We fit welding equipment into small fabrication shops. One customer wants a robot welder that can be wheeled from bay to bay, so please design a welding cart with a six-axis collaborative arm and a MIG torch.

1. Volume: 60 a year.
2. The arm carries 10 kg at its tool flange, 1300 mm from the shoulder axis. Every joint turns at 100°/s or faster. The flange follows ISO 9409-1-50-4-M6.
3. People work beside it without a fence. It must stop when it touches someone, and hold its load when power is cut.
4. The torch takes the customer's hose package: 200 A, gas cooled, 1.0 mm wire, a 12 mm coaxial power cable with an M10 nipple, in a 23 mm corrugated hose. A replacement torch front end must put the wire at the same point.
5. A work surface of at least 450 × 400 mm, 800 to 1050 mm above the floor, bears 400 N and takes 16 mm clamps. Welding current must not return through cart or arm.
6. The cart itself is at most 1100 mm long and passes a 1000 mm opening with its wheels in any position. With the arm, but without controller and stores, it weighs at most 250 kg. One person pushes it; parked, it neither rolls nor tips at full reach.
7. It houses the arm's controller, 525 × 287 × 390 mm, out of the spatter and removable. This takes 100 to 240 V and gives 48 V, 390 W.
8. It stores two stacking cases, 600 × 384 mm and 442 mm high together, which come out at the side.
9. An emergency stop lies within 550 mm of the middle of the push handle, clear of overhanging work.
10. The arm is sealed to IP54.
11. The customer's fitter can change a joint's drive on site.

**Design reasoning**

**Where the arm stands**

The arm sets the loads. Its shoulder bears 10 kg at 1300 mm, which is 10 × 9.81 × 1.3 = 128 N·m, before the arm's own weight and the torch. I estimate 280 N·m in all.

I could stand the arm on the work surface. Its foot is about 170 mm across, though, and on a table of 450 × 400 mm it would take the best of the area. A tower behind the table keeps the table free and gives the controller a room. With the base axis 364 mm behind the table's middle, the farthest corner is about 700 mm away, well inside the reach.

The tower stands near the rear axle, with the base axis 193 mm ahead of it, so its foot presses down between the wheels. What can tip the cart is the shoulder's moment, 346 N·m at the drive's peak, or 600 N·m at its brake's. An upright arm that starts or stops also pushes the shoulder sideways, 1.15 m above the floor. Even with all its mass 1.3 m out, that raises the two to 346 × (1 + 1.15/1.3) = 652 N·m and 600 × (1 + 1.15/1.3) = 1131 N·m for a moment. The cart without the arm weighs about 192 kg. If its centre of mass lies some 325 mm from the nearest line between wheels, even with the castors turned inward, it resists with 192 × 9.81 × 0.325 = 612 N·m. That position is an estimate, to be checked by weighing.

The arm bolts to a 15 mm steel plate on two ledgers. At the weakest section, through the two cable holes, 286 mm of width remains, and even the 600 N·m of the shoulder's brake gives only 56 MPa. The walls below are 3 mm sheet. A bolted profile frame would still need panels round the controller; folded and welded, the panels are the frame.

Two braked castors steer at the handle's end, and two fixed wheels run on a 20 mm axle. Cart, payload and table load make 276 kg without controller and stores, and each wheel is rated for 300 kg. If one rear wheel took all of it, 35.5 mm outside its bracket, the axle would see 122 MPa.

**Six joints from three drives**

Each joint has a strain wave gear, a frameless motor on a hollow shaft, a brake and a crossed-roller bearing. One drive size throughout would put needless weight on the wrist, so I use three.

| Joint | Continuous / peak | Load |
|---|---|---|
| J1, J2 | 281 / 346 N·m | J2: about 280 N·m |
| J3 | 128 / 163 N·m | about 114 N·m |
| J4 to J6 | 29 / 50 N·m | 12 N·m from 10 kg at the flange's face |

The middle size at the shoulder would be used up by the payload alone. With a plain turned mount and collar on the torch, the load would be 285 N·m and the large one 1% short; the next gear would thicken the whole shoulder. So I flute both parts and shorten the collar, which takes off 0.37 kg, or 0.37 × 9.81 × 1.3 = 4.7 N·m. At the wrist, 29 N·m holds 10 kg up to 0.30 m from the J5 axis, less what the wrist's head and the torch take.

The brakes close by springs. At J2 the brake holds 5 × 120 = 600 N·m, 2.1 times the load; at J3 it holds 2.2 × 100 = 220 N·m, 1.9 times.

To feel a touch I could read motor current. But the gear loses about a fifth of the torque, and at the shoulder that hides up to 56 N·m, or 43 N at the flange. So each output drives through an aluminium 7075 disc with strain gauges on its spokes. In the large disc I estimate 138 MPa at brake torque, against about 160 that the alloy bears for 500 million cycles.

The upper arm is straight, so it is an extruded 6061 tube, 95 mm outside, between cast ends. At its bored and drilled ends, peak torque gives less than 20 MPa. The forearm has to bow round the wrist's drive and slim down from 95 mm to 55 mm, so it is cast in A356. Its 55 mm waist with a 4.5 mm wall sees 20 MPa at J3's peak.

Power and data run from board to board through the hollow shafts, in loose fine-stranded wires tied at mid-travel. The joints turn 360° each way (J3 160°) and have no hard stops; the controller's zones keep the arm off the cart.

**Keeping 200 A off the cart**

The 12 mm power cable won't pass the wrist's cable tubes, whose bore is 10 mm. It therefore runs outside in its hose and enters the torch from the side. At right angles, a 100 mm bend would start 100 mm off the torch's axis. Slanted at 57° it starts 46 mm off, and the 1.0 mm wire is strained only 0.5/100 = 0.5%.

Cable, stem, copper neck and contact tip are live. Collar, body, sleeve and nozzle are not: a phenolic insulator, liner, cone and pin and a mica bush part them. The neck's pin hole is drilled in a jig that holds the tip holder, and a set screw clocks the neck in the torch body, so a new neck brings back the tool point.

The table is an unpainted 5 mm steel plate, 520 × 490 mm, with 49 holes for the clamps. It carries the return current to the work clamp. A 3 mm phenolic pad, standing 5 mm proud of the plate, parts it from the tower; a sleeve and bushes part its handle from the post. With 400 N halfway along one side tube (20 × 20 × 2 mm), taken as resting on its ends, the stress is about 70 MPa, of the 235 at which the steel yields.

**Making and joining sixty a year**

Sixty carts don't repay injection moulds or stamping dies. Sheet is cut by laser, bent and welded; the large panels' edges are dressed by hand, then all but the table's plate is powder coated. The joint housings are sand cast round one core each, with only seats and faces milled. Drive parts are turned. Caps and trims are sintered PA12. Gears, motors, brakes, bearings, wheels and the stop button are bought.

The cart is welded, coated and fitted out first. Each drive is built and wired on the bench and goes into its housing there. Then the arm grows from the base outward: screws are tightened, and dowel holes are drilled and reamed through both parts. The dowels have pulling threads, so a drive comes out again. A spare arrives undrilled and is reamed through the old holes. Caps, torch and rear panel come last.

**Against the brief**

The fold-out feet and the missing seals named below aren't in the model that follows yet. They and the customer's answer on speed hold up its release.

1. Volume: met by the processes above; none needs more tooling than casting patterns, core boxes and jigs.
2. Reach is met: 620 + 559 + 121 = 1300 mm. So are the flange and, with lighter loads, the speed: the slowest joints make 120°/s. Raising the full load at full reach at 100°/s would take 280 × 1.75 = 490 W, more than the controller's 390 W, so there the speed is missed. The open brakes take 48 × 1.25 = 60 W of the 390 W. That leaves (390 − 60) × 0.8 / 280 = 0.94 rad/s, or 54°/s, less what the motors' own heat and the boards take, which must be measured. Will the customer accept that lower speed there, or provide a stronger controller of the same size? The payload is only just met at full reach with the torch fitted: 285 - 4.7 = 280 N·m, against 281 N·m of continuous torque. As the 285 N·m is an estimate, weighing the arm must confirm it; peak torque covers an excess only for moments, so if the arm proves heavier, the torch or the wrist must be lightened.
3. Holding is met, by 1.9 times or better at shoulder and elbow; at the wrist each brake holds 0.6 × 100 = 60 N·m, twice the drive's continuous torque. Contact forces are to be tested. The torch has no breakaway and relies on the torque sensors. At full reach 120°/s is 2.09 × 1.3 = 2.7 m/s, too fast to hit anyone: near people the controller holds the torch's tip, 0.4 m farther out, and the rest of the arm to a safety-rated 0.25 m/s, or to less if the contact tests ask for it. Nothing on the cart senses people, so this limit stays on unless they are kept away; only then can the joints use their full speed.
4. The hose package fits: the gland takes the 23 mm hose and the 12 mm cable, the neck's stem the M10 nipple. Whether the front end stays cool enough at 200 A isn't shown; the temperature of its insulators must be measured while it welds. The tool point's repeatability is to be tested. The hose has slack for work on the table, not for the joints' whole ranges, so the controller's zones must also be set to keep the arm within that slack.
5. Met: 520 × 490 mm at 930 mm, 400 N, 16 mm holes, insulated return. The handle is welded to the table, so without a cover only its paint would part the hand from the welding return. Silicone tape, wound 1.5 mm thick, covers handle and lugs, and the stem's sleeve reaches up to it. Both are rated for 600 V, well above a welder's open-circuit voltage.
6. Length is met at 987 mm, and width at 887 mm with the castors' pedals turned outward. Mass is about 225 kg, to be weighed. Pushing and parking are to be tested; only the castors have brakes. With the arm level, the cart has 1.8 times the moment it needs against tipping at the shoulder drive's peak torque, if the estimate above holds; weighing must confirm it. A brake stop there takes 600 of the 612 N·m, too close to call on an estimate. With the arm upright, the need is missed: a hard start can briefly put 652 N·m into the cart and a brake stop 1131 N·m, more than it resists. Fold-out feet must widen the stance to suit, with a switch on each that keeps the arm still until all are down; their reach has to be worked out, and they add mass. Emergency stops at speed must then be tested on them.
7. Met: the rear opening is 430 × 530 mm, with 359 mm of depth behind it. The height leaves only 5 mm, and the torch's hose, which runs up behind the panel, has to be drawn aside first. A welded lining shuts the recess behind the table. The 390 W is to be tested over a work cycle.
8. Met: the bay is 395 mm wide and 505 mm high under the tray in its roof.
9. Met: about 460 mm, below the table's level.
10. Not met yet. O-rings, gaskets and silicone bands close the drives' outputs, the caps and the collars. The base's foot, the arm tube's ends, the forearm's root, the tool flange's joint and the drives' seats in their housings have no seal in the model yet; each needs one before the arm is tested.
11. Met, with a drill and reamer. After a change of drive board, the stored count of turns must be set again.

design.py (build123d, millimetres) builds the pieces and their assembly, and ends with product, the parts list, where each made piece names the folder of its shop programs. Part 1 of 5:

FILE: design.py
"""Welding cart with a six-axis collaborative arm (10 kg, 1300 mm) and a MIG torch."""

import math
from collections import defaultdict, namedtuple
from functools import cache
from types import SimpleNamespace as Sizes

from build123d import *


# ---------------------------------------------------------------- standard sizes
PITCH = {2.5: 0.45, 3: 0.5, 4: 0.7, 5: 0.8, 6: 1.0, 8: 1.25, 10: 1.5}  # ISO 261 coarse
TAP_DRILL = {2.5: 2.05, 3: 2.5, 4: 3.3, 5: 4.2, 6: 5.0, 8: 6.8, 10: 8.5}
CLEARANCE = {3: 3.4, 4: 4.5, 5: 5.5, 6: 6.6, 8: 9.0, 10: 11.0}  # ISO 273 medium
CAP_HEAD = {3: 5.5, 4: 7.0, 5: 8.5, 6: 10.0, 8: 13.0, 10: 16.0}  # ISO 4762
BUTTON_HEAD = {3: 5.7, 4: 7.6, 5: 9.5, 6: 10.5, 8: 14.0, 10: 17.5}  # ISO 7380
COUNTERBORE = {3: 6.0, 4: 8.0, 5: 9.5, 6: 11.0}
CLINCH_NUT = {4: (5.4, 7.9, 2), 5: (6.4, 8.7, 2), 6: (8.7, 11, 4)}  # hole, body, height
PULLING_THREAD, PULLING_DEPTH = {4: 3, 5: 3, 6: 4}, 6  # DIN 7979 D dowels
SUNK_HEAD = 2.24  # ISO 10642, head over thread
FINE_PITCH = 1.5  # M12 to M24 of sockets, couplings and gland
TUBE_CORNER = 1.5  # EN 10305-5 tube, outside radius over wall
DRILL_POINT, JIG_POINT = 140, 118
FIT = 0.02  # play a side on pilots and bonded seats
MILLED_FIT = 0.06  # more in the castings' milled bores
CENTRING, BEARING_FIT = 0.005, 0.01  # less on the pilots that centre a gear, and round the rotor's bearings
LEAD_IN = 0.5

# ---------------------------------------------------------------- arm: axes
BASE_X, BASE_Y, TOWER_TOP = 589, 60, 997
SHOULDER_HEIGHT, UPPER_ARM, FOREARM, WRIST = 152.5, 620, 559, 121
ELBOW_OFFSET, TUBE_OFFSET = 34.5, 168  # J4 and the upper-arm tube beside J1
J1_SEAM, J2_SEAM, J3_SEAM, J4_SEAM, J5_SEAM, J6_SEAM = 68, 100, 106, 70, 67, 99
FOREARM_BOW = 116
POSE = (5.1, 25.8, 87.3, 175.5, -28.3, 19)
TRAVEL = (360, 360, 160, 360, 360, 360)  # each way; zones in the controller keep the arm off the cart and off itself
SPEED = (120, 120, 180, 225, 225, 225)
WELD_PATH = (((13.6, -46.1, 39, -10.8, -20.1, 49), 1.2, False), ((14.5, -39.5, 49.8, -11.7, -2.4, 49), 0.6, False), ((10.1, -43.8, 53.4, -2.8, -0.6, 34), 0.6, True),
             ((5.2, -46.8, 56.1, 6.6, 0.4, 19), 0.6, True), ((-0.3, -48.1, 57.8, 16.2, 1.2, 4), 0.6, True), ((-6.2, -47.4, 58.5, 25.8, 2, -11), 0.6, True),
             ((-1.4, -54.3, 47.2, 21.5, -17.5, -11), 0.5, False), ((0, 0, 0, 0, 0, 0), 1.2, False))

# ---------------------------------------------------------------- arm: drives, z from the seam into the housing
SKIRT_Z, BEARING_Z, BEARING_W, DISC_Z, SEAT_Z, RIM_Z = 3, 7, 8, 13, 19, 35
ROTOR_BEARING_W, SEAL_W, FLOOR_T, SHIELD_T, PILOT_H, BRAKE_SCREW_SUNK = 7, 4, 12, 8, 2, 3
SEAM_CORD, SEAM_GROOVE = 1.5, (3.5, 5.5)
GEAR_EFFICIENCY = 0.8
BEARING_NIP, SHIM_T = 0.04, 0.2  # each ring of an output bearing is measured and gets the shim, 0.15 to 0.35, with which it stands so proud of its seat
CLAMP_Z = BEARING_Z + 1.5  # up to here the clamp ring is centred by the bearing
JOURNAL_FIT = 0.005  # k5
SNAP_RING_T, SNAP_RING_W, SNAP_RING_GAP, SNAP_GROOVE_R, SNAP_GROOVE_W = 1.2, 1.5, 3, 12.1, 1.3  # SW 25, which bears on a 6805's inner ring only
SNAP_RING_SHIFT = 1  # the bearing behind a snap ring stands so much further from the shaft seal
MEMBRANE_T, WAVE_WASHER_H, WAVE_WASHER_T, WAVE_WASHER_W = 0.5, 1.6, 0.4, 2.6
NUT_H, NUT_PITCH, NUT_THREAD_L, NUT_FLAT_H, NOSE_THREAD_L, TUBE_SEAL_W = 8, 1, 4.5, 4, 6, 3
BRAKE_FLOAT, SLIDING_FIT = 0.5, 0.04  # the least that the brake's disc can slide along its flats each way, and its play a side
SEAT_PINS, SEAT_PIN_L = 2, 10
BOARD_T, SENSOR_BOARD_R, SENSOR_HOLE_R, SENSOR_POST_R, SENSOR_POST_H, TIE_POST_H = 1.6, 22, 6.5, 12.5, 5, 20
SHORT_POST_H, BRIDGE_T, BRIDGE_FINGER_X, BRIDGE_FINGER_H, BRIDGE_TIE_Z, TOOL_BOARD_RISE, TOOL_BOARD_HOLE_R = 12, 2, -5, 7.5, 17, 32, 8
GAUGE_PINS_R, MOTOR_LEAD_ANGLE, BRAKE_LEAD_ANGLE, LEAD_HOLE_D = 17, 210, 108, 7
GAUGE_W, CATCH_GAP = 10, 2.2
BUSH_SQUEEZE = 0.15  # a side, on rubber bushes

WIDE_CORE = Sizes(name="Wide", tube_r=8, nose_r=11, tail_r=12, journal_r=12.5, bearing="6805", bearing_r=18.5, snap_ring=True, seal_r=16, tube_seal_r=12, nut_r=15, nut_flat=13.5,
                  motor_ring_r=25, output_ring_r=17.5, board_r=45, post_r=39, motor_pins="UUVVWW", bus_wire="AWG20",
                  bus_pins=("+48V", "+48V", "BRAKES", "CAN_H", "GND", "GND", "WRIST", "CAN_L"))
SLIM_CORE = Sizes(name="Slim", tube_r=6, nose_r=9, tail_r=9, journal_r=10, bearing="6804", bearing_r=16, snap_ring=False, seal_r=14, tube_seal_r=9.5, nut_r=13.5, nut_flat=12,
                  motor_ring_r=21, output_ring_r=15, board_r=35, post_r=26.5, motor_pins="UVW", bus_wire="AWG22",
                  bus_pins=("+48V", "BRAKES", "CAN_H", "GND", "GND", "CAN_L"))
BASE_PINS = ("+48V", "+48V", "BRAKES", "CAN_H", "GND", "GND", "CAN_L", "PE")
TOOL_BUS_PINS = tuple(net if net != "BRAKES" else None for net in SLIM_CORE.bus_pins)
TOOL_PINS = ("IN_1", "IN_2", "IN_3", "TOOL_24V", "OUT_1", "OUT_2", "OUT_3", "GND")
LIGHT_PINS = ("LAMPS", "RED", "GREEN", "BLUE")


def drive_sizes(**given):
    """One size of drive, with the heights of its stack. gear_nm: the mean torque that the gear bears; amps: what the board gives without end."""
    j = Sizes(**given)
    j.spigot_r, j.shoulder_r, j.race_r = j.ring_r + 2, j.ring_r + 5, j.ring_r + BEARING_W
    j.rim_screw_r, j.seat_r = (j.ring_r + j.hollow_r) / 2, j.flange_r + MILLED_FIT
    j.disc_top = DISC_Z + j.disc_t
    j.cup_z = j.disc_top + j.disc_boss
    j.spline_z = j.cup_z + j.cup_l
    j.motor_z = j.spline_z + j.spline_w
    j.floor_z = j.motor_z + FLOOR_T
    j.ledge_z = j.floor_z - PILOT_H
    j.abutment_z = j.floor_z + (SNAP_RING_SHIFT if j.core.snap_ring else 0)
    j.front_bearing_z = j.abutment_z - ROTOR_BEARING_W
    j.stack_z = j.floor_z + 1 + j.winding
    j.winding_top = j.stack_z + j.stack + j.winding
    j.shield_z = j.winding_top + 1
    j.rear_bearing_z = j.shield_z - WAVE_WASHER_H
    j.brake_z = j.shield_z + SHIELD_T
    j.encoder_z = j.brake_z + j.brake_h + 1
    j.board_z = j.encoder_z + 8
    j.board_top = j.board_z + BOARD_T
    j.lead_r = j.stator_r - 4.5
    j.rated = round(min(j.gear_nm, j.motor_nm * j.amps / j.motor_amps * j.ratio * GEAR_EFFICIENCY))
    return j


LARGE = drive_sizes(name="Large", core=WIDE_CORE, seam_r=70, flange_r=67.5, body_r=58, motor_r=58, screw_r=63, screw=4, screws=12,
                    ring_r=50, hollow_r=40, spigot=16, collar_screw=6, collar_screws=10, collar_pin=(6, 24), collar_pins=(18, 126, 234), rim_screw=5, rim_screws=12,
                    disc_t=10, disc_boss=4, window_r=38.5, spoke=16, eye=8, dog=7,
                    gear=32, ratio=120, gear_nm=281, cup_r=40.4, cup_l=24, boss_r=26, boss_t=4, boss_bore_r=13, washer_t=3, cup_screw_r=20, cup_screw=(8, 20), cup_screws=8,
                    spline_r=55, spline_w=14, spline_screw_r=50, spline_screw=(5, 30), spline_screws=12,
                    stator_r=50, stack=20, winding=6, gap_r=37.5, drum_r=31, shield_screw=(4, 50), shield_sunk=0, brake_r=41, brake_h=21, brake_screw=25,
                    motor_nm=3.1, motor_amps=18, amps=18, motor_wire="AWG18", brake_nm=5, brake_amps=0.3, peak=346,
                    grams=dict(spline=445, cup=178, wave=267, stator=630, rotor=224, brake=530, ring=80))
MEDIUM = drive_sizes(name="Medium", core=WIDE_CORE, seam_r=60, flange_r=57.5, body_r=48, motor_r=48, screw_r=53, screw=4, screws=8,
                     ring_r=40, hollow_r=31, spigot=14, collar_screw=5, collar_screws=8, collar_pin=(5, 24), collar_pins=(22.5, 112.5, 247.5), rim_screw=4, rim_screws=12,
                     disc_t=9, disc_boss=1, window_r=30, spoke=11, eye=6, dog=6,
                     gear=25, ratio=100, gear_nm=140, cup_r=31.5, cup_l=22, boss_r=20, boss_t=4, boss_bore_r=10, washer_t=3, cup_screw_r=15, cup_screw=(6, 16), cup_screws=8,
                     spline_r=42.5, spline_w=10, spline_screw_r=37.5, spline_screw=(4, 25), spline_screws=12,
                     stator_r=42.5, stack=15, winding=5.5, gap_r=31.5, drum_r=25.5, shield_screw=(3, 45), shield_sunk=0, brake_r=34, brake_h=16, brake_screw=20,
                     motor_nm=1.6, motor_amps=12, amps=12, motor_wire="AWG20", brake_nm=2.2, brake_amps=0.2, peak=163,
                     grams=dict(spline=210, cup=84, wave=126, stator=372, rotor=134, brake=295, ring=55))
SMALL = drive_sizes(name="Small", core=SLIM_CORE, seam_r=47.5, flange_r=45.2, body_r=37.8, motor_r=37.8, screw_r=41.8, screw=3, screws=8,
                    ring_r=30, hollow_r=23, spigot=12, collar_screw=4, collar_screws=8, collar_pin=(4, 20), collar_pins=(58, 122, 193, 247.5, 292.5, 347), rim_screw=3, rim_screws=8,
                    disc_t=8, disc_boss=1, window_r=22.3, spoke=8, slit=2.4, dog=None,
                    gear=20, ratio=100, gear_nm=64, cup_r=25.2, cup_l=21.5, boss_r=16, boss_t=3, boss_bore_r=8, washer_t=2, cup_screw_r=12, cup_screw=(4, 12), cup_screws=8,
                    spline_r=35, spline_w=7.5, spline_screw_r=31, spline_screw=(3, 20), spline_screws=12,
                    stator_r=30, stack=10, winding=4.5, gap_r=21.5, drum_r=16.5, shield_screw=(3, 35), shield_sunk=2.5, brake_r=22, brake_h=13, brake_screw=16,
                    motor_nm=0.5, motor_amps=5.5, amps=4, motor_wire="AWG22", brake_nm=0.6, brake_amps=0.15, peak=50,
                    grams=dict(spline=130, cup=56, wave=84, stator=140, rotor=54, brake=110, ring=45))

# ---------------------------------------------------------------- arm: skin
# A barrel: (r, z) of its straight neck and its swelling side, its crown, and where the cap's slanted joint crosses the axis.
Barrel = namedtuple("Barrel", "neck side crown_r length split wall")
LARGE_BARREL = Barrel((), ((70, 3), (71.5, 30), (73, 70), (72, 105), (67.5, 140), (58.5, 170), (51, 184)), 39, 190, 132, 5)
MEDIUM_BARREL = Barrel((), ((60, 3), (61, 25), (62.5, 60), (61.5, 95), (56, 128), (47, 150), (41, 159)), 32, 165, 116, 5)
SMALL_BARREL = Barrel((), ((47.5, 3), (49, 22), (51.5, 55), (51, 90), (48, 120), (43.5, 139), (40.5, 147)), 32, 152, 110, 4.5)
HEAD_BARREL = Barrel(((47.5, 3), (47.5, 30)), ((50, 34), (51.5, 60), (52, 90), (51, 125), (48, 153), (44, 172), (41.5, 180)), 35, 185, 143, 4.5)
CAP_SLANT, CAP_WALL, TONGUE_DEPTH = 25, 3.2, 1.2
GASKET_T, GASKET_GAP = 1.5, 1  # closed-cell foam, squeezed by a third
CAP_TABS, TAB_W, TAB_T, TAB_DROP, INSERT_D = (90, 180, 270), 12, 5, 8, 4

# A branch leaves its barrel along x. Rows: x, half width, reach below and above its axis, fullness. The first two make the shield's edge.
# It ends in a collar round the next drive's output, or in a spigot (radius, length, bore, screw, screws).
Housing = namedtuple("Housing", "name drive barrel axis_z rows collar spigot")
Spigot = namedtuple("Spigot", "r length bore_r screw screws")
TUBE_R, TUBE_BORE_R, TUBE_WALL, TRIM_L = 47.5, 41.5, 5, 30
TRIM_SCREW_R, TRIM_SCREW_Z, TUBE_PIN, TUBE_PINS = 51, 22, (6, 12), 4
TUBE_SPIGOT, FOREARM_SPIGOT = Spigot(TUBE_R - TUBE_WALL - MILLED_FIT, 28, 32, 5, 8), Spigot(28, 16, 20, 4, 6)
SHOULDER = Housing("Shoulder housing", LARGE, LARGE_BARREL, SHOULDER_HEIGHT - J1_SEAM,
                   ((15, 67, 52, 42, 3.4), (21, 73.5, 58, 48, 3.4), (42, 72, 65, 59, 2.6), (62, 70.5, 69, 67.5, 2.15), (82, 70, 70, 70, 2)), LARGE, None)
LOWER_END = Housing("Lower arm housing", LARGE, LARGE_BARREL, TUBE_OFFSET - J2_SEAM,
                    ((-20, 67, 42, 42, 3.4), (-14, 75.5, 48, 50, 3.4), (18, 75, 55, 63, 3), (50, 67.5, 59, 74, 2.4), (80, 60, 60, 60, 2)), None, TUBE_SPIGOT)
UPPER_END = Housing("Upper arm housing", MEDIUM, MEDIUM_BARREL, TUBE_OFFSET - J3_SEAM,
                    ((27, 52, 46, 56, 2.8), (32, 58, 52, 62, 2.8), (45, 57.5, 55, 66, 2.4), (57, 57, 56, 62, 2.15), (68, 56, 56, 56, 2)), None, TUBE_SPIGOT)
ELBOW = Housing("Elbow housing", SMALL, SMALL_BARREL, J4_SEAM,
                ((-3, 48, 38, 28, 3), (2, 54, 44, 34, 3), (20, 56.5, 53, 44, 2.5), (38, 59, 58, 54, 2.15), (55.5, 60, 60, 60, 2)), MEDIUM, None)
WRIST_END = Housing("Wrist housing", SMALL, SMALL_BARREL, FOREARM_BOW - J5_SEAM,
                    ((14, 45, 36, 44, 2.8), (19, 51, 41, 50, 2.8), (33, 46.5, 42, 52, 2.4), (47, 39.5, 39, 45, 2.1), (62, 34, 34, 34, 2)), None, FOREARM_SPIGOT)
HEAD = Housing("Head housing", SMALL, HEAD_BARREL, J6_SEAM,
               ((8, 47, 42, 34, 3.2), (13, 53, 48, 40, 3.2), (26, 50.5, 50, 45, 2.6), (39, 48.5, 49, 47, 2.15), (53, 47.5, 47.5, 47.5, 2)), SMALL, None)
BAND_T, BAND_LAP, BAND_STRETCH = 1.5, 2.5, 0.02
TOOL_SOCKET_Z, TOOL_SOCKET_FACE, KEYPAD_R, KEY_CIRCLE_R, SKIRT_SCREW_Z = 50, 56, 28, 18, 11
LIGHT_BOARD_R, LIGHT_BOARD_HOLE_R, LIGHT_BOARD_T, LIGHT_NOTCH_R, LIGHT_LEAD_R, LIGHT_LEAD_ANGLE, LIGHT_LEAD_D = 44.6, 35.3, 0.8, 3.1, 41.5, 145, 4

FOOT_HOLES, FOOT_CORNER_R, FOOT_T, FOOT_WAIST, FOOT_PIN, FOOT_WASHER_T = 138, 14, 12, 4, (73, 50), 1.6
FOOT_PIN_HOLE, FOOT_PIN_DEPTH, FOOT_SLOT_L = 5.03, 7, 7
BASE_SOCKET_Z, BASE_SOCKET_FACE, BASE_SOCKET_H, ARM_PLUG_REACH = 30, 76, 22, 16
ADAPTER_L, FOREARM_SCREW_R, FOREARM_FLANGE_T, FOREARM_PILOT_R = 14, 39.5, 17.5, 34.5
FOREARM_ROOT, FOREARM_END = J4_SEAM + ADAPTER_L, FOREARM - WRIST_END.rows[-1][0]
FOREARM_SOCKET = FOREARM_SPIGOT.length + 1
# The forearm: z, bow, lean, radius, bore radius.
FOREARM_ROWS = ((FOREARM_ROOT, 0, 0, 47.5, 31), (98, 0, 0, 45, 31), (116, -1, -3, 38, 29), (140, -4, -5, 31.5, 26), (170, -3, 10, 28.5, 24), (200, 10, 33, 27.5, 23),
                (230, 38, 48, 27.5, 23), (260, 74, 48, 27.5, 23), (292, 105, 37, 27.5, 23), (328, 125, 19, 27.5, 23), (368, 131, 0, 28, 23.5), (408, 126, -10, 29, 24),
                (446, 119, -8, 31, 25), (FOREARM_END - FOREARM_SOCKET, FOREARM_BOW, 0, 34, 25))
HOSE_D, HOSE_CLIP_Z, HOSE_CLIP_ANGLE, HOSE_CLIP_H = 23, (190, 290), -135, 22

# ---------------------------------------------------------------- tool flange (ISO 9409-1-50-4-M6) and torch, z from the flange's face
FLANGE_T, TOOL_SCREW_R, TOOL_RECESS_R, TOOL_PILOT_R = WRIST - J6_SEAM, 25, 15.75, 31.5
FLANGE_PIN_ANGLES = (292.5,)  # the last joint carries no link, and has one dowel
MOUNT_R, MOUNT_END, MOUNT_FLUTE_D, INSULATOR_R, INSULATOR_END = 36, 41, 40, 30, 88
INSULATOR_SCREW_R, INSULATOR_SCREW_Z, INSULATOR_PILOT_R, INSULATOR_PIN = 16, 51, 8, (4, 10)
COLLAR_Z, COLLAR_R, COLLAR_BAND, COLLAR_RING_R, COLLAR_SCREW_Z, COLLAR_POCKET, COLLAR_SUNK, FLUTE_D, FLUTE_DEPTH = 62, 50, (70, 97), 46, 82, (12, 5), 1.5, 22, 11
TORCH_Z, TORCH_R, TORCH_END, SLEEVE_Z, SLEEVE_R, SLEEVE_BORE_R, CONE_Z, CONE_END = 122, 28, 203, 216, 15, 10, 255, 287
SET_SCREW_ANGLE, SET_SCREW_Z = -90, SLEEVE_Z + 12
THROAT_R, COLLAR_FLOOR, BODY_SCREW_R, CHAMBER_R, CHAMBER_END, NOSE_BORE_R, NOSE_END = 18, 5, 22.5, 15.5, 166, 8.05, 237
NOSE_LINER_Z, NOSE_LINER_FLANGE_END, NOSE_LINER_END, NOSE_LINER_WALL, CONE_START = 172, 238.8, 242, 1, 239
HOSE_PORT_ANGLE, HOSE_SLANT = 45, 57  # round the torch's axis, and to it
CABLE_R, CABLE_BORE_R, CABLE_BEND_R, CABLE_BEND_END, LINER_R, LINER_BORE_R = 6, 3.25, 100, 174, 1.5, 0.7  # 1.0 wire stays elastic in this bend
GLAND_THREAD, GLAND_REACH, GLAND_H, GLAND_SUNK, CABLE_WAY_R, CABLE_WAY_D, CABLE_WAY_END = 20, 8, 12, 7, 19, 15, 136
NECK_STEM_R, NECK_STEM_Z, NECK_STEM_END, NIPPLE_THREAD, NIPPLE_L, NIPPLE_WASHER_T, NECK_COVER_T = 8, 194, 284, 10, 10, 1, 0.5
NECK_SHANK_R, NECK_SHANK_END, NECK_FLATS_W, SPANNER, NECK_PIN_D, NECK_PIN_L, NECK_PIN_Z = 6.75, 245, 8, 11, 6, 9, 249.5
HOLDER_L, HOLDER_R, HOLDER_SEAT_D, HOLDER_SEAT_L, TIP_THREAD_L, LINER_SCREW, LINER_SCREW_Z = 33, 4.4, 8, 6, 8, 2.5, 17
HOLDER_THREAD, NOZZLE_THREAD, NOZZLE_PITCH, NOZZLE_SEAT_Z, NOZZLE_BUSH_END = 10, 14, 1, 2, 10
TORCH_GROOVES = ((160, 164), (172, 176), (184, 188))
NECK_R, NECK_Z, NECK_RUN, NECK_BEND_R, NECK_ANGLE, NECK_TAIL = 6.35, 267, 28, 50, 32, 34
JACKET_WALL, CORE_R, CORE_BORE_R, CORE_Z = 1.2, 5, 3, 259  # half-inch stainless tube round a copper one
NOZZLE_R, NOZZLE_L, NOZZLE_BACK, NOZZLE_BORE_R = 8.5, 85, 27, 7.6

# ---------------------------------------------------------------- cart
SHEET, PANEL, DECK_T, PLATE_T = 3, 2, 4, 15
CART_FRONT, DECK_SEAM, CART_REAR, DECK_HALF, DECK_Z, DECK_CORNER = -22, 616, 870, 400, 215, 10
SKIRT_HIGH, SKIRT_LOW, SKIRT_STEPS, BUMPER_TOP = 166, 121, (176, 236, 656, 704), 242
CABINET_HALF, CABINET_TOP, BAY_X, FASCIA_X, FASCIA_Z, BAY_POST = 370, 770, 75, 62, 726, 20
MEMBER, MEMBER_L, BAY_POST_L = 40, 2 * (DECK_HALF - 2 * DECK_T), CABINET_TOP - 2 * SHEET - DECK_Z
TOWER_FRONT, TOWER_REAR, TOWER_NEAR, TOWER_FAR, TOWER_RETURN, NICHE_BACK = 490, 855, -380, 250, 40, -175
NICHE_X, NICHES = (528, 797), ((250, 395), (460, 580), (610, 934))
WINDOW_Y, WINDOW_Z, PANEL_SPLIT, INSERT_TOP = (TOWER_NEAR + TOWER_RETURN, 214), (922, 971), 855, 726
RECESS_BACK = TOWER_FRONT + 62
LIP_Z, HINGE_W, HINGE_Z, KNUCKLE_R, KNUCKLE_WALL = (256, 264), 12, (636, 666), 4, 1.5
DECK_HOLE, DECK_HOLE_D, DECK_PAD_AT, DECK_PAD = (14, -372), 18, (53, -362), 50
DOOR_Y, DOOR_Z, DOOR_LAP = (-130, 300), (232, 762), 16  # takes the 525 x 287 x 390 controller
ENTRY_W, ENTRY_H = 130, 35
LEDGER_W, LEDGER_T, LEDGER_L, PLATE_PLAY = 40, 10, 320, 2.5
REAR_SEAM, LATCH_Z, STAY_Z = 785, (612, 650), 750
TRAY_X, TRAY_HALF, TRAY_DEPTH, TRAY_RIM = (75, 245), 150, 50, 32
TABLE_FRONT, TABLE_HALF, TABLE_TOP, TABLE_T, TABLE_TUBE, TABLE_CORNER_R, TABLE_GRID, TABLE_HOLE, TABLE_BAR_T = -35, 245, 930, 5, 20, 70, 65, 16, 6
TABLE_PAD_T, TABLE_PAD_H, TABLE_PAD_PROUD, STEM_SLEEVE_T, BUSH_FLANGE_T = 3, 60, 5, 0.5, 2  # these keep the table's welding current off the cart
TABLE_REAR = TOWER_FRONT - PANEL - TABLE_PAD_T - TABLE_BAR_T
POST, POST_WALL, POST_GAP, POST_Z, STEM, STEM_Z, SOCKET_Z, BRACKET_Z = 50, 4, 40, (290, 800), 40, 700, (278, 384), (384, 528)
POST_X = CART_FRONT - POST_GAP - POST / 2
STEM_WALL, STEM_Y = 5, (POST - STEM) / 2 - POST_WALL - STEM_SLEEVE_T  # its screws draw the stem against the post's far wall
HANDLE_R, HANDLE_WALL, HANDLE_HALF, HANDLE_Z, HANDLE_END, HANDLE_BEND_R, HANDLE_LUG_Y, HANDLE_WRAP_T = 17, 2.5, 282, 906, 712, 70, 165, 1.5
LARGE_PLATE, SMALL_PLATE = (-184, 664, 296, 170), (234, 704, 138, 66)  # y, z, width, height
WHEEL_R, WHEEL_W, CASTOR_X, CASTOR_Y, CASTOR_H, CASTOR_TRAIL = 80, 66, 64, 310, 196, 48
CASTOR_PLATE, CASTOR_HOLES = (140, 110), (105, 80)
AXLE_X, AXLE_R, AXLE_BRACKET_Y = 782, 10, 342


# ================================================================ features
UP, DOWN = (0, 0, 1), (0, 0, -1)
STANDING = (Align.CENTER, Align.CENTER, Align.MIN)
HANGING = (Align.CENTER, Align.CENTER, Align.MAX)
# A drilled hole. depth: of the full diameter; thread: (size, depth); counterbore: (diameter, depth); countersink: its diameter.
Bore = namedtuple("Bore", "at along d depth thread counterbore countersink reamed point", defaults=(None, None, None, False, DRILL_POINT))


def polar(r, angle, z=0):
    return Vector(r * math.cos(math.radians(angle)), r * math.sin(math.radians(angle)), z)


def ring_of(r, count, z, start=0):
    return [polar(r, start + k * 360 / count, z) for k in range(count)]


def spokes_of(r, count, z, start=0):
    """Places on a cylinder, each with the way inward."""
    return [(p, Vector(-p.X, -p.Y, 0).normalized()) for p in ring_of(r, count, z, start)]


def tapped(at, along, size, depth):
    return Bore(at, along, TAP_DRILL[size], depth + 3 * PITCH[size], (size, depth))


def fine_tapped(at, along, size, depth):
    return Bore(at, along, size - FINE_PITCH, depth + 2 * FINE_PITCH, (size, depth))


def passing(at, along, size, depth, sunk=0):
    return Bore(at, along, CLEARANCE[size], depth, counterbore=(COUNTERBORE[size], sunk) if sunk else None)


def countersunk(at, along, size, depth, below=LEAD_IN):
    return Bore(at, along, CLEARANCE[size], depth, countersink=SUNK_HEAD * size + 2 * below)


def dowel_holes(size, places):
    """Blind holes through two parts, for dowels that lie just under the outer one's skin. They are drilled and reamed for a press fit at assembly, with the parts screwed together."""
    return [Bore(p, v, size[0] - FIT, size[1] + LEAD_IN + 0.2, reamed=True, point=JIG_POINT) for p, v in places]


def carried(holes, place):
    """The same holes in another frame."""
    return [h._replace(at=point(place, h.at), along=way(place, h.along)) for h in holes]


def point(frame, p=(0, 0, 0)):
    return (frame * Pos(Vector(p))).position


def way(frame, v=UP):
    return point(frame, v) - frame.position


def turned(section, mode=Mode.ADD, at=Location()):
    """Revolves a section of (r, z) corners about z."""
    with BuildSketch(Plane.XZ) as sketch:
        with BuildLine():
            Polyline(*section, close=True)
        make_face()
    return revolve(at * sketch.sketch, Axis(at.position, way(at)), mode=mode)


def drilled(holes):
    """Takes the holes out of the piece in hand."""
    cutters = []
    for h in holes:
        r, sunk = h.d / 2, h.counterbore[1] if h.counterbore else 0
        if h.thread:
            mouth = [(h.thread[0] / 2, 0), (h.thread[0] / 2, h.thread[1]), (r, h.thread[1])]
        elif h.countersink:
            mouth = [(h.countersink / 2, 0), (r, sunk + h.countersink / 2 - r)]
        else:
            mouth = [(r, 0)]
        if h.counterbore:
            mouth[:1] = [(h.counterbore[0] / 2, 0), (h.counterbore[0] / 2, sunk), (mouth[0][0], sunk)]
        tip = h.depth + r / math.tan(math.radians(h.point / 2))
        with BuildPart() as cutter:
            turned([(0, 0), *mouth, (r, h.depth), (0, tip)], at=Plane(h.at, z_dir=h.along).location)
        cutters.append(cutter.part)
    add(cutters, mode=Mode.SUBTRACT)


def chamfered(*corners):
    """A section of (r, z) corners; a third number is that corner's chamfer."""
    section = []
    for k, c in enumerate(corners):
        if len(c) == 2:
            section.append(c)
            continue
        for other in (corners[k - 1], corners[(k + 1) % len(corners)]):
            share = c[2] / math.dist(c[:2], other[:2])
            section.append((c[0] + (other[0] - c[0]) * share, c[1] + (other[1] - c[1]) * share))
    return section


def ring_section(inner, outer, low, high):
    return [(inner, low), (outer, low), (outer, high), (inner, high)]


def block(x, y, z, mode=Mode.ADD):
    """A box between two values on each axis."""
    with Locations((sum(x) / 2, sum(y) / 2, sum(z) / 2)):
        Box(abs(x[1] - x[0]), abs(y[1] - y[0]), abs(z[1] - z[0]), mode=mode)


def prism(plane, corners, span, radius=0, mode=Mode.ADD):
    """Extrudes a polygon between two offsets of a plane."""
    with BuildSketch(plane.offset(span[0])) as sketch:
        with BuildLine():
            Polyline(*corners, close=True)
        make_face()
        if radius:
            fillet(sketch.vertices(), radius)
    extrude(sketch.sketch, span[1] - span[0], dir=plane.z_dir, mode=mode)


def folded(plane, line, t, span):
    """Sheet of thickness t on the left of a line, bent with an inside radius of t, between two offsets of a plane."""
    line = [Vector(p) for p in line]
    runs = [(b - a).normalized() for a, b in zip(line, line[1:])]
    lefts = [Vector(-d.Y, d.X) for d in runs]
    back = [p + (m + n) * (t / (1 + m.dot(n))) for p, m, n in zip(line, [lefts[0], *lefts], [*lefts, lefts[-1]])]
    with BuildSketch(plane.offset(span[0])) as sketch:
        with BuildLine():
            Polyline(*line, *back[::-1], close=True)
        make_face()
        for k in range(1, len(line) - 1):
            radii = (2 * t, t) if runs[k - 1].cross(runs[k]).Z > 0 else (t, 2 * t)
            for corner, radius in zip((line[k], back[k]), radii):
                fillet(sketch.vertices().sort_by_distance(corner)[0], radius)
    extrude(sketch.sketch, span[1] - span[0], dir=plane.z_dir)


def pierced(places, along, d, t):
    """Round holes through a wall of thickness t."""
    with Locations(*[Plane(p, z_dir=along) for p in places]):
        Cylinder(d / 2, t, align=STANDING, mode=Mode.SUBTRACT)


def box_tube(w, h, wall, length):
    with BuildSketch() as sketch:
        RectangleRounded(w, h, TUBE_CORNER * wall)
        RectangleRounded(w - 2 * wall, h - 2 * wall, (TUBE_CORNER - 1) * wall, mode=Mode.SUBTRACT)
    extrude(sketch.sketch, length)


def flatted_bore(r, flat, span):
    """A bore with two driving flats."""
    with BuildSketch(Plane.XY.offset(span[0])) as sketch:
        Circle(r)
        Rectangle(2 * flat, 3 * r, mode=Mode.INTERSECT)
    extrude(sketch.sketch, span[1] - span[0], mode=Mode.SUBTRACT)


# ================================================================ standard parts
def make_screw(standard, d, length):
    r, tip = d / 2, 0.6 * PITCH.get(d, 1.8)
    if standard == "ISO4762":
        top, head = d, [(r, 0), (CAP_HEAD[d] / 2, 0), (CAP_HEAD[d] / 2, 0.9 * d), (CAP_HEAD[d] / 2 - 0.1 * d, d)]
    elif standard == "ISO10642":
        top, head = 0, [(r, r - SUNK_HEAD * r), (SUNK_HEAD * r, 0)]
    else:
        rim, top = BUTTON_HEAD[d] / 2, 0.55 * d
        head = [(r, 0), (rim, 0), (rim, 0.15 * top), (0.8 * rim, 0.65 * top), (0.45 * rim, top)]
    with BuildPart() as screw:
        turned([(0, -length), (r - tip, -length), (r, tip - length), *head, (0, top)])
        with BuildSketch(Plane.XY.offset(top)):
            RegularPolygon((0.4 if standard == "ISO4762" else 0.31) * d, 6, major_radius=False)
        extrude(amount=-0.4 * d, mode=Mode.SUBTRACT)
    return screw.part


def make_set_screw(d):
    with BuildPart() as screw:  # ISO 4026, as long as it is thick
        turned(chamfered((0, -d), (d / 2, -d, 0.1 * d), (d / 2, 0), (0, 0)))
        with BuildSketch():
            RegularPolygon(d / 4, 6, major_radius=False)
        extrude(amount=-0.4 * d, mode=Mode.SUBTRACT)
    return screw.part


def make_insert(d, length):
    with BuildPart() as insert:
        turned(ring_section(d / 2, d / 2 + 0.5, -length, 0))
    return insert.part


def make_nut(d, across, height):
    with BuildPart() as nut:
        with BuildSketch():
            RegularPolygon(across / 2, 6, major_radius=False)
            Circle(d / 2, mode=Mode.SUBTRACT)
        extrude(amount=height)
    return nut.part


def make_flanged_bush(bore_r, r, length, flange_r, flange_t):
    with BuildPart() as bush:
        turned(chamfered((bore_r, -length), (r, -length, 0.3), (r, 0), (flange_r, 0), (flange_r, flange_t), (bore_r, flange_t)))
    return bush.part


def make_clinch_nut(size):
    hole, body, height = CLINCH_NUT[size]
    with BuildPart() as nut:
        turned([(size / 2, -0.9), (hole / 2, -0.9), (hole / 2, 0), (body / 2, 0), (body / 2, height), (size / 2, height)])
    return nut.part


def make_dowel(d, length):
    with BuildPart() as pin:
        turned(chamfered((0, 0), (d / 2, 0, LEAD_IN), (d / 2, length, LEAD_IN), (0, length)))
    return pin.part


def make_pull_dowel(d, length):
    """DIN 7979 D: a thread to draw it by, and a flat that lets the air out of a blind hole."""
    with BuildPart() as pin:
        turned(chamfered((0, 0), (d / 2, 0, 0.2), (d / 2, length, LEAD_IN), (0, length)))
        drilled([tapped((0, 0, 0), UP, PULLING_THREAD[d], PULLING_DEPTH)])
        block((d / 2 - 0.1, d), (-d, d), (0, length), Mode.SUBTRACT)
    return pin.part


def standoff_thread(length):
    return min(length - 1, 6)


def make_standoff(length):
    with BuildPart() as post:
        with BuildSketch():
            RegularPolygon(2.5, 6, major_radius=False)
        extrude(amount=length)
        Cylinder(1.5, 5, align=HANGING)
        with Locations((0, 0, length)):
            Hole(1.5, standoff_thread(length))
    return post.part


def make_ring(inner, outer, width):
    """A bearing's ring, a washer or a spacer."""
    with BuildPart() as ring:
        turned(ring_section(inner, outer, 0, width))
    return ring.part


# ================================================================ the drives
def collar_screw_places(j, r):
    return spokes_of(r, j.collar_screws, -j.spigot / 2)


def collar_pin_places(j, r, angles=None):
    """The dowels that carry a drive's torque and the next link's bending. They stand clear of the screws, and unevenly, so that the link goes on in one way only."""
    return [(polar(r, angle, -j.spigot / 2), polar(-1, angle)) for angle in angles or j.collar_pins]


def collar_dowel_holes(j, angles=None):
    return dowel_holes(j.collar_pin, collar_pin_places(j, j.seam_r - BAND_T, angles))


def rim_screw_places(j, z):
    return ring_of(j.rim_screw_r, j.rim_screws, z, 180 / j.rim_screws)


def cup_screw_places(j, z):
    return ring_of(j.cup_screw_r, j.cup_screws, z, 45 - 180 / j.cup_screws)


def spline_screw_places(j, z):
    return ring_of(j.spline_screw_r, j.spline_screws, z, 180 / j.spline_screws)


def housing_screw_places(j, z):
    return ring_of(j.screw_r, j.screws, z, 180 / j.screws)


def seat_pin_places(j, z):
    """The dowels that clock a drive in its housing and share its torque with the screws."""
    return ring_of(j.screw_r, SEAT_PINS, z, 90)


def shield_screw_places(j, z):
    return ring_of((j.stator_r + j.motor_r) / 2, 3, z, 60)


def brake_screw_places(j, z):
    return ring_of(j.brake_r - 2.5, 3, z, 60)


def sensor_post_places(z):
    return ring_of(SENSOR_POST_R, 2, z, 45)


def spline_screw_seat(j):
    return j.ledge_z - j.spline_screw[0] - 0.5


def shaft_flat(r):
    return r - 0.75


def output_flange_section(j):
    land, low, seat_z = j.shoulder_r - 0.2, -j.spigot, BEARING_Z - SHIM_T
    return chamfered((j.hollow_r, low, LEAD_IN), (j.spigot_r - FIT, low, 0.8), (j.spigot_r - FIT, 0), (land, 0), (land, seat_z - 0.5, 0.3), (j.ring_r + 3, seat_z - 0.5),
                     (j.ring_r + 3, seat_z), (j.ring_r, seat_z), (j.ring_r, DISC_Z, LEAD_IN), (j.hollow_r, DISC_Z, LEAD_IN))


def seam_groove(j):
    """Root radius and span of the O-ring's groove: a squeeze of 13%."""
    return j.shoulder_r - 1.3, *SEAM_GROOVE


def output_flange_holes(j):
    return ([tapped(p, DOWN, j.rim_screw, 8.5) for p in rim_screw_places(j, DISC_Z)]
            + [tapped(p, v, j.collar_screw, j.spigot_r - j.hollow_r + 2.5) for p, v in collar_screw_places(j, j.spigot_r)])


def make_output_flange(j, pin_angles=None):
    with BuildPart() as flange:
        turned(output_flange_section(j))
        turned(ring_section(seam_groove(j)[0], j.shoulder_r, *SEAM_GROOVE), Mode.SUBTRACT)
        drilled(output_flange_holes(j) + collar_dowel_holes(j, pin_angles))
    return flange.part


def make_seam_o_ring(j):
    with BuildPart() as ring:
        Torus(seam_groove(j)[0] + SEAM_CORD / 2, SEAM_CORD / 2)
    return ring.part


def clamp_ring_section(j):
    seat_z = BEARING_Z - SHIM_T
    return chamfered((j.shoulder_r, SKIRT_Z, LEAD_IN), (j.flange_r - 0.3, SKIRT_Z), (j.flange_r - 0.3, CLAMP_Z, 0.3), (j.race_r + FIT, CLAMP_Z, 0.3), (j.race_r + FIT, seat_z),
                     (j.shoulder_r, seat_z, 0.3))


def light_lead_holes(j, low, high):
    """The way of the light board's lead. All small drives have it; the housings of J4 and J5 cover it."""
    return [Bore(polar(LIGHT_LEAD_R, LIGHT_LEAD_ANGLE, low), UP, LIGHT_LEAD_D, high - low + 0.1)] if j is SMALL else []


def clamp_ring_holes(j):
    return [passing(p, UP, j.screw, CLAMP_Z - SKIRT_Z + 0.1) for p in housing_screw_places(j, SKIRT_Z)] + light_lead_holes(j, SKIRT_Z, CLAMP_Z)


def make_inner_shim(j):
    return make_ring(j.ring_r + 0.15, j.ring_r + 3, SHIM_T)


def make_outer_shim(j):
    return make_ring(j.shoulder_r, j.race_r - 0.15, SHIM_T)


def make_clamp_ring(j):
    with BuildPart() as ring:
        turned(clamp_ring_section(j))
        drilled(clamp_ring_holes(j))
    return ring.part


def torque_disc_section(j):
    seat, clamp_z, top = j.core.tube_r + FIT, BEARING_Z + BEARING_W - BEARING_NIP, j.cup_z + j.boss_t - 0.5
    return chamfered((j.core.tube_r - 1, DISC_Z, LEAD_IN), (j.ring_r - CENTRING, DISC_Z, LEAD_IN), (j.ring_r - CENTRING, clamp_z), (j.ring_r + 3, clamp_z), (j.ring_r + 3, j.disc_top, LEAD_IN),
                     (j.boss_r, j.disc_top), (j.boss_r, j.cup_z), (j.boss_bore_r - CENTRING, j.cup_z), (j.boss_bore_r - CENTRING, top, LEAD_IN), (seat, top, LEAD_IN),
                     (seat, DISC_Z + 2), (j.core.tube_r - 1, DISC_Z + 2))


def torque_disc_eye(j):
    """The middle of a reamed eye beside a spoke, with x along the dog between two spokes."""
    r = j.window_r - j.eye / 2
    return polar(r, 45 - math.degrees(math.asin((j.spoke + j.eye) / 2 / r)), j.disc_top)


def torque_disc_holes(j):
    holes = ([passing(p, DOWN, j.rim_screw, j.disc_t + 1, j.rim_screw) for p in rim_screw_places(j, j.disc_top)]
             + [tapped(p, DOWN, j.cup_screw[0], j.cup_z - DISC_Z + 3) for p in cup_screw_places(j, j.cup_z)]
             + [tapped(p, UP, 3, 5.8) for p in sensor_post_places(DISC_Z)])
    if j.dog:
        x, y, z = torque_disc_eye(j)
        holes += [Bore(Vector(x, side * y, z).rotate(Axis.Z, angle), DOWN, j.eye, j.disc_t + 1, reamed=True) for angle in range(45, 360, 90) for side in (-1, 1)]
    return holes


def torque_disc_slits(j):
    """The discs that bear the arm have four solid spokes between reamed eyes. At rated, peak and brake torque the eyes see 65, 80 and 138 MPa (large) or 65, 76
    and 102 (medium), of the 160 that the alloy bears without end. Each slit leads from eye to eye round a dog of the hub, which lands in the rim after 4 or 5 degrees
    if the spokes should ever part. The slit is as wide as a mill needs"""
    root, tip, flank, end = j.boss_r + 3, j.window_r - 1.5, (j.dog + CATCH_GAP) / 2, torque_disc_eye(j).Y
    line = [Vector(p).rotate(Axis.Z, 45) for p in ((root, -end), (root, -flank), (tip, -flank), (tip, flank), (root, flank), (root, end))]
    with BuildSketch() as slits, PolarLocations(0, 4):
        for a, b in zip(line, line[1:]):
            SlotCenterPoint((a + b) / 2, b, CATCH_GAP)
    return slits.sketch


def torque_disc_windows(j):
    """The wrist's discs have four windows between four slit spokes, which see 100 MPa at the brake's torque."""
    with BuildSketch() as windows:
        Circle(j.window_r)
        Circle(j.boss_r + 0.5, mode=Mode.SUBTRACT)
        with PolarLocations(0, 2, angular_range=180):
            Rectangle(2 * j.ring_r, j.spoke, mode=Mode.SUBTRACT)
        fillet(windows.vertices(), 2.2)
        with PolarLocations((j.window_r + j.boss_r + 0.5) / 2, 4):
            SlotOverall(j.window_r - j.boss_r - 1, j.slit)
    return windows.sketch


def make_torque_disc(j):
    with BuildPart() as disc:
        turned(torque_disc_section(j))
        extrude(torque_disc_slits(j) if j.dog else torque_disc_windows(j), j.cup_z, dir=UP, mode=Mode.SUBTRACT)
        drilled(torque_disc_holes(j))
    return disc.part


def make_grease_membrane(j):
    """Hugs the torque disc's boss and shuts its windows, slits and screws off from the gear. It is too soft to take torque from the spokes."""
    return make_ring(j.boss_r - 0.1, j.ring_r + 2.3, MEMBRANE_T)


def make_gauge_foil(j):
    """A full bridge of foil gauges on the spokes, with a socket for the sensor board's pins."""
    with BuildPart() as foil:
        with BuildSketch(Plane.XY.offset(DISC_Z)):
            Circle(9.2)
            with PolarLocations(0, 2, angular_range=180):
                Rectangle(2 * j.window_r - 1, min(j.spoke - 1, GAUGE_W))
            Circle(j.core.tube_r, mode=Mode.SUBTRACT)
        extrude(amount=-0.3)
        with Locations((GAUGE_PINS_R, 0, DISC_Z - 3.4)):
            Box(2.6, 6.6, 3.4, align=STANDING)
            Box(1.4, 5.4, 3, align=STANDING, mode=Mode.SUBTRACT)
    return foil.part


def gear_housing_section(j):
    lip, throat, race_top = j.motor_z + PILOT_H - 0.3, j.cup_r + 1.5, BEARING_Z + BEARING_W - BEARING_NIP
    return chamfered((j.race_r, CLAMP_Z, LEAD_IN), (j.flange_r - FIT, CLAMP_Z, 0.3), (j.flange_r - FIT, SEAT_Z, LEAD_IN), (j.body_r, SEAT_Z), (j.body_r, lip, LEAD_IN),
                     (j.spline_r + CENTRING, lip, LEAD_IN), (j.spline_r + CENTRING, j.spline_z), (throat, j.spline_z, LEAD_IN), (throat, j.disc_top + 8), (j.shoulder_r, j.disc_top + 1),
                     (j.shoulder_r, race_top), (j.race_r, race_top))


def gear_housing_holes(j):
    size, length = j.spline_screw
    reach = length - (spline_screw_seat(j) - j.spline_z)
    return ([passing(p, UP, j.screw, SEAT_Z - CLAMP_Z + 1) for p in housing_screw_places(j, CLAMP_Z)]
            + [Bore(p, UP, j.screw, SEAT_Z - CLAMP_Z + 1, reamed=True) for p in seat_pin_places(j, CLAMP_Z)]
            + [tapped(p, DOWN, size, reach + 1.2) for p in spline_screw_places(j, j.spline_z)] + light_lead_holes(j, CLAMP_Z, SEAT_Z))


def make_gear_housing(j):
    with BuildPart() as housing:
        turned(gear_housing_section(j))
        drilled(gear_housing_holes(j))
    return housing.part

def make_circular_spline(j):
    with BuildPart() as ring:  # the fine teeth are drawn as a smooth face
        turned(chamfered((j.cup_r + 0.35, j.spline_z), (j.spline_r, j.spline_z, 0.8), (j.spline_r, j.motor_z, 0.8), (j.cup_r + 0.35, j.motor_z)))
        pierced(spline_screw_places(j, j.spline_z), UP, CLEARANCE[j.spline_screw[0]], j.spline_w)
    return ring.part


def make_flexspline(j):
    z, r = j.cup_z, j.cup_r
    with BuildPart() as cup:
        turned(chamfered((j.boss_bore_r, z, LEAD_IN), (j.boss_r, z), (j.boss_r, z + 0.5), (r, z + 0.5, 2.5), (r, j.motor_z - 0.6), (r - 1, j.motor_z - 0.6), (r - 1, z + 1.5, 2),
                         (j.boss_r, z + 1.5), (j.boss_r, z + j.boss_t), (j.boss_bore_r, z + j.boss_t)))
        pierced(cup_screw_places(j, z), UP, CLEARANCE[j.cup_screw[0]], j.boss_t)
    return cup.part


def make_cup_washer(j):
    with BuildPart() as washer:
        turned(ring_section(j.core.tube_r + 1, j.boss_r + 1.5, 0, j.washer_t))
        pierced(cup_screw_places(j, 0), UP, CLEARANCE[j.cup_screw[0]], j.washer_t)
    return washer.part


def make_wave_generator(j):
    top = j.motor_z - 1
    with BuildPart() as plug:
        turned(ring_section(0, j.cup_r - 1.3, j.spline_z, top))
        turned(ring_section(0.77 * j.cup_r, 0.88 * j.cup_r, top - 2, top), Mode.SUBTRACT)  # between the races of its thin bearing
        flatted_bore(j.core.nose_r + CENTRING, shaft_flat(j.core.nose_r) + FIT, (j.spline_z, top))
        turned([(0, top - j.core.nose_r - 0.3), (j.core.nose_r + 0.3, top), (0, top)], Mode.SUBTRACT)
    return plug.part


def wave_nut_section(core, thread_r):
    """Draws the wave generator to its shoulder, and holds the seal that runs on the cable tube; z from the wave generator."""
    pocket = TUBE_SEAL_W - NUT_H
    return chamfered((core.tube_seal_r, -NUT_H, 0.3), (core.nut_r, -NUT_H, LEAD_IN), (core.nut_r, 0), (thread_r, 0), (thread_r, pocket), (core.tube_seal_r, pocket))


def make_wave_nut(core):
    with BuildPart() as nut:
        turned(wave_nut_section(core, core.nose_r))
        for side in (1, -1):
            block((side * core.nut_flat, side * core.nut_r), (-core.nut_r, core.nut_r), (-NUT_H, NUT_FLAT_H - NUT_H), Mode.SUBTRACT)
    return nut.part


def front_shield_section(j):
    c, seat_z = j.core, j.front_bearing_z
    pilot, seat, web = j.stator_r - 1.5 - CENTRING, c.bearing_r + BEARING_FIT, c.journal_r + 2.4
    return chamfered((c.seal_r, j.motor_z, LEAD_IN), (j.spline_r, j.motor_z, LEAD_IN), (j.spline_r, j.motor_z + PILOT_H), (j.motor_r, j.motor_z + PILOT_H), (j.motor_r, j.ledge_z),
                     (pilot, j.ledge_z), (pilot, j.floor_z, LEAD_IN), (seat, j.floor_z, LEAD_IN), (seat, seat_z), (web, seat_z), (web, j.motor_z + SEAL_W), (c.seal_r, j.motor_z + SEAL_W))


def front_shield_holes(j):
    return ([passing(p, DOWN, j.spline_screw[0], FLOOR_T + 1, j.floor_z - spline_screw_seat(j)) for p in spline_screw_places(j, j.floor_z)]
            + [tapped(p, DOWN, j.shield_screw[0], FLOOR_T) for p in shield_screw_places(j, j.ledge_z)])


def make_front_shield(j):
    with BuildPart() as shield:
        turned(front_shield_section(j))
        drilled(front_shield_holes(j))
    return shield.part


def motor_housing_section(j):
    """It lifts off with its stator, and so frees the gear's screws."""
    top, seat_r, bore_r = j.shield_z + PILOT_H, j.stator_r + FIT, j.stator_r - 1.5
    return chamfered((bore_r, j.ledge_z, LEAD_IN), (j.motor_r, j.ledge_z, 0.3), (j.motor_r, top, 0.3), (seat_r, top, LEAD_IN), (seat_r, j.stack_z), (bore_r, j.stack_z))


def motor_housing_holes(j):
    top = j.shield_z + PILOT_H
    return [passing(p, DOWN, j.shield_screw[0], top - j.ledge_z + 0.5) for p in shield_screw_places(j, top)]


def make_motor_housing(j):
    with BuildPart() as housing:
        turned(motor_housing_section(j))
        drilled(motor_housing_holes(j))
    return housing.part


def make_shaft_seal(shaft_r, seat_r, width):
    r, outer = shaft_r - 0.2, seat_r + 0.1  # lip and rim are squeezed
    with BuildPart() as seal:
        turned([(r, 0.6), (r + 1, 0.6), (r + 1.4, width - 1), (outer - 1, width - 1), (outer - 1, 0), (outer, 0), (outer, width), (r + 0.5, width), (r, 1.4)])
    return seal.part


def make_wave_washer(core):
    """Three waves, at their working height."""
    rise, outer = (WAVE_WASHER_H - WAVE_WASHER_T) / 2, core.bearing_r - 0.2
    rims = [Edge.make_spline([polar(r, angle, rise + rise * math.cos(math.radians(3 * angle))) for angle in range(0, 360, 10)], periodic=True) for r in (outer - WAVE_WASHER_W, outer)]
    with BuildPart() as washer:
        extrude(Face.make_surface_from_curves(*rims), WAVE_WASHER_T, dir=UP)
    return washer.part


def make_bearing_ring(inner, outer, width):
    with BuildPart() as ring:
        turned(chamfered((inner, 0, 0.3), (outer, 0, 0.3), (outer, width, 0.3), (inner, width, 0.3)))
    return ring.part


def make_rotor_bearing_ring(core, outer):
    """The balls are drawn as a bead on the inner ring, which runs in the outer ring's groove"""
    track = core.journal_r + 1.9
    with BuildPart() as ring:
        add(make_bearing_ring(*((track + 0.05, core.bearing_r) if outer else (core.journal_r, track)), ROTOR_BEARING_W))
        with Locations((0, 0, ROTOR_BEARING_W / 2)):
            Torus(track, 1.55 if outer else 1.5, mode=Mode.SUBTRACT if outer else Mode.ADD)
    return ring.part


def make_stator(j):
    top = j.stack_z + j.stack
    with BuildPart() as stator:
        turned(chamfered((j.gap_r, j.stack_z), (j.stator_r, j.stack_z, 0.3), (j.stator_r, top, 0.3), (j.gap_r, top)))
        turned(chamfered((j.gap_r + 1.3, j.floor_z + 1, 1), (j.stator_r - 2.2, j.floor_z + 1, 1), (j.stator_r - 2.2, j.winding_top, 1), (j.gap_r + 1.3, j.winding_top, 1)))
        with Locations((0, 0, j.stack_z)), PolarLocations(j.gap_r, 18):
            Box(2.4, 1.2, j.stack, align=STANDING, mode=Mode.SUBTRACT)  # slot mouths
    return stator.part


def make_rotor(j):
    with BuildPart() as rotor:
        turned(chamfered((j.drum_r, j.stack_z - 2, 0.3), (j.gap_r - 0.5, j.stack_z - 2), (j.gap_r - 0.5, j.stack_z + j.stack + 2), (j.drum_r, j.stack_z + j.stack + 2)))
        with Locations((0, 0, j.stack_z - 2)), PolarLocations(j.gap_r, 20):
            Box(5, 0.6, j.stack + 4, align=STANDING, mode=Mode.SUBTRACT)  # between the magnets
    return rotor.part


def rotor_shaft_section(j, stock=0):
    """With stock, as it is turned for grinding."""
    c, seat = j.core, j.core.nose_r + stock
    bore, abut, drum, start, end = c.tube_r + 1, c.journal_r + 1.6, j.drum_r - FIT, j.spline_z - NUT_THREAD_L, j.encoder_z + 3
    low, high, journal, hub = j.stack_z - 2, j.stack_z + j.stack + 2, c.journal_r + JOURNAL_FIT + stock, c.tail_r - 1 - FIT
    return chamfered((bore, start), (c.nose_r, start, 0.7), (c.nose_r, start + NOSE_THREAD_L), (seat, start + NOSE_THREAD_L + LEAD_IN), (seat, j.motor_z - 1), (c.journal_r - 0.3, j.motor_z - 1),
                     (journal, j.motor_z + 3 * stock), (journal, j.abutment_z), (abut, j.abutment_z), (abut, low - 2), (j.drum_r + 1.5, low - 2), (j.drum_r + 1.5, low), (drum, low), (drum, high, LEAD_IN),
                     (abut, high), (abut, j.rear_bearing_z), (journal, j.rear_bearing_z), (journal, j.brake_z - 2), (c.tail_r, j.brake_z), (c.tail_r, j.encoder_z), (hub, j.encoder_z),
                     (hub, end, 0.3), (bore, end))


def rotor_shaft_flats(j):
    """Half width and span of the flats that drive the wave generator, and of those on which the brake's disc slides."""
    return (shaft_flat(j.core.nose_r), j.spline_z - NUT_THREAD_L, j.motor_z - 1), (shaft_flat(j.core.tail_r), j.encoder_z - 8 - BRAKE_FLOAT, j.encoder_z)


def snap_ring_groove(j):
    """Root and span of the groove before the located bearing."""
    return SNAP_GROOVE_R, j.front_bearing_z - SNAP_GROOVE_W, j.front_bearing_z


def make_snap_ring():
    """Holds the rotor against the wave generator's thrust when the load drives the gear."""
    with BuildPart() as ring:
        turned(ring_section(SNAP_GROOVE_R, SNAP_GROOVE_R + SNAP_RING_W, 0, SNAP_RING_T))
        block((-SNAP_RING_GAP / 2, SNAP_RING_GAP / 2), (0, SNAP_GROOVE_R + SNAP_RING_W), (0, SNAP_RING_T), Mode.SUBTRACT)
    return ring.part


def make_rotor_shaft(j):
    with BuildPart() as shaft:
        turned(rotor_shaft_section(j))
        if j.core.snap_ring:
            root, *span = snap_ring_groove(j)
            turned(ring_section(root, j.core.bearing_r, *span), Mode.SUBTRACT)
        for flat, *span in rotor_shaft_flats(j):
            for side in (1, -1):
                block((side * flat, side * (flat + 2)), (-flat, flat), span, Mode.SUBTRACT)
    return shaft.part


def end_shield_section(j):
    """The rear bearing slides in its seat, against a wave washer."""
    c, seat_top = j.core, j.shield_z + ROTOR_BEARING_W
    seat, boss, lip, pilot = c.bearing_r + BEARING_FIT, c.bearing_r + 3, c.bearing_r - 3, j.stator_r + FIT - CENTRING
    return chamfered((seat, j.rear_bearing_z, LEAD_IN), (boss, j.rear_bearing_z, 0.3), (boss, j.shield_z), (pilot, j.shield_z, LEAD_IN), (pilot, j.shield_z + PILOT_H),
                     (j.motor_r, j.shield_z + PILOT_H), (j.motor_r, j.brake_z, 0.3), (lip, j.brake_z), (lip, seat_top), (seat, seat_top))


def end_shield_holes(j):
    z = j.brake_z
    return ([passing(p, DOWN, j.shield_screw[0], SHIELD_T - 1, j.shield_sunk) for p in shield_screw_places(j, z)]
            + [tapped(p, DOWN, 3, SHIELD_T + 3) for p in brake_screw_places(j, z) + ring_of(j.core.post_r, 3, z)]
            + [Bore(polar(j.lead_r, MOTOR_LEAD_ANGLE, z), DOWN, LEAD_HOLE_D, SHIELD_T + 1)])


def make_end_shield(j):
    with BuildPart() as shield:
        turned(end_shield_section(j))
        drilled(end_shield_holes(j))
    return shield.part


def make_brake(j):
    """Coil, springs, armature and counter plate."""
    top = j.brake_z + j.brake_h
    with BuildPart() as brake:
        turned(ring_section(j.core.tail_r + 3, j.brake_r, j.brake_z, top))
        turned(ring_section(0, j.brake_r - 4.7, top - 4.8, top - 2.2), Mode.SUBTRACT)
        turned(ring_section(j.brake_r - 0.4, j.brake_r, top - 4.8, top - 2.2), Mode.SUBTRACT)
        pierced(brake_screw_places(j, j.brake_z), UP, 3.2, j.brake_h)
        pierced(brake_screw_places(j, top), DOWN, COUNTERBORE[3], BRAKE_SCREW_SUNK)
        pierced(ring_of(j.core.post_r, 3, j.brake_z), UP, 7.4, j.brake_h)  # the largest has reliefs in its rim, where the board's posts stand
    return brake.part


def make_brake_disc(j):
    """It floats on the shaft's flats, so that the armature clamps it against the counter plate and both linings grip. Drawn released."""
    top, r = j.brake_z + j.brake_h, j.core.tail_r
    with BuildPart() as disc:
        turned(ring_section(0, r + 2.5, top - 7, top))
        turned(ring_section(0, j.brake_r - 6.5, top - 4.6, top - 2.4))
        flatted_bore(r + SLIDING_FIT, shaft_flat(r) + SLIDING_FIT, (top - 7, top))
    return disc.part


def cable_tube_length(j):
    return j.board_top + 1.4 - (DISC_Z + 2)


def make_cable_tube(j):
    with BuildPart() as tube:
        turned(ring_section(j.core.tube_r - 1, j.core.tube_r, 0, cable_tube_length(j)))
    return tube.part


def make_tube_bush(core):
    """Keeps the wires off the tube's edge; they go in through its slit."""
    r = core.tube_r - 1
    with BuildPart() as bush:
        turned(chamfered((r - 1, -9), (r + BUSH_SQUEEZE, -9, LEAD_IN), (r + BUSH_SQUEEZE, 0), (r + 1.5, 0), (r + 1.5, 1.6, LEAD_IN), (r - 1, 1.6, 1)))
        block((-r - 2, 0), (-1, 1), (-9, 2), Mode.SUBTRACT)
    return bush.part


def make_motor_encoder_ring(core):
    bore, dish = core.tail_r - 1, core.output_ring_r + 1
    with BuildPart() as ring:
        turned(chamfered((bore, 0, 0.3), (core.motor_ring_r, 0), (core.motor_ring_r, 6), (dish, 6), (dish, 3), (bore, 3)))
    return ring.part
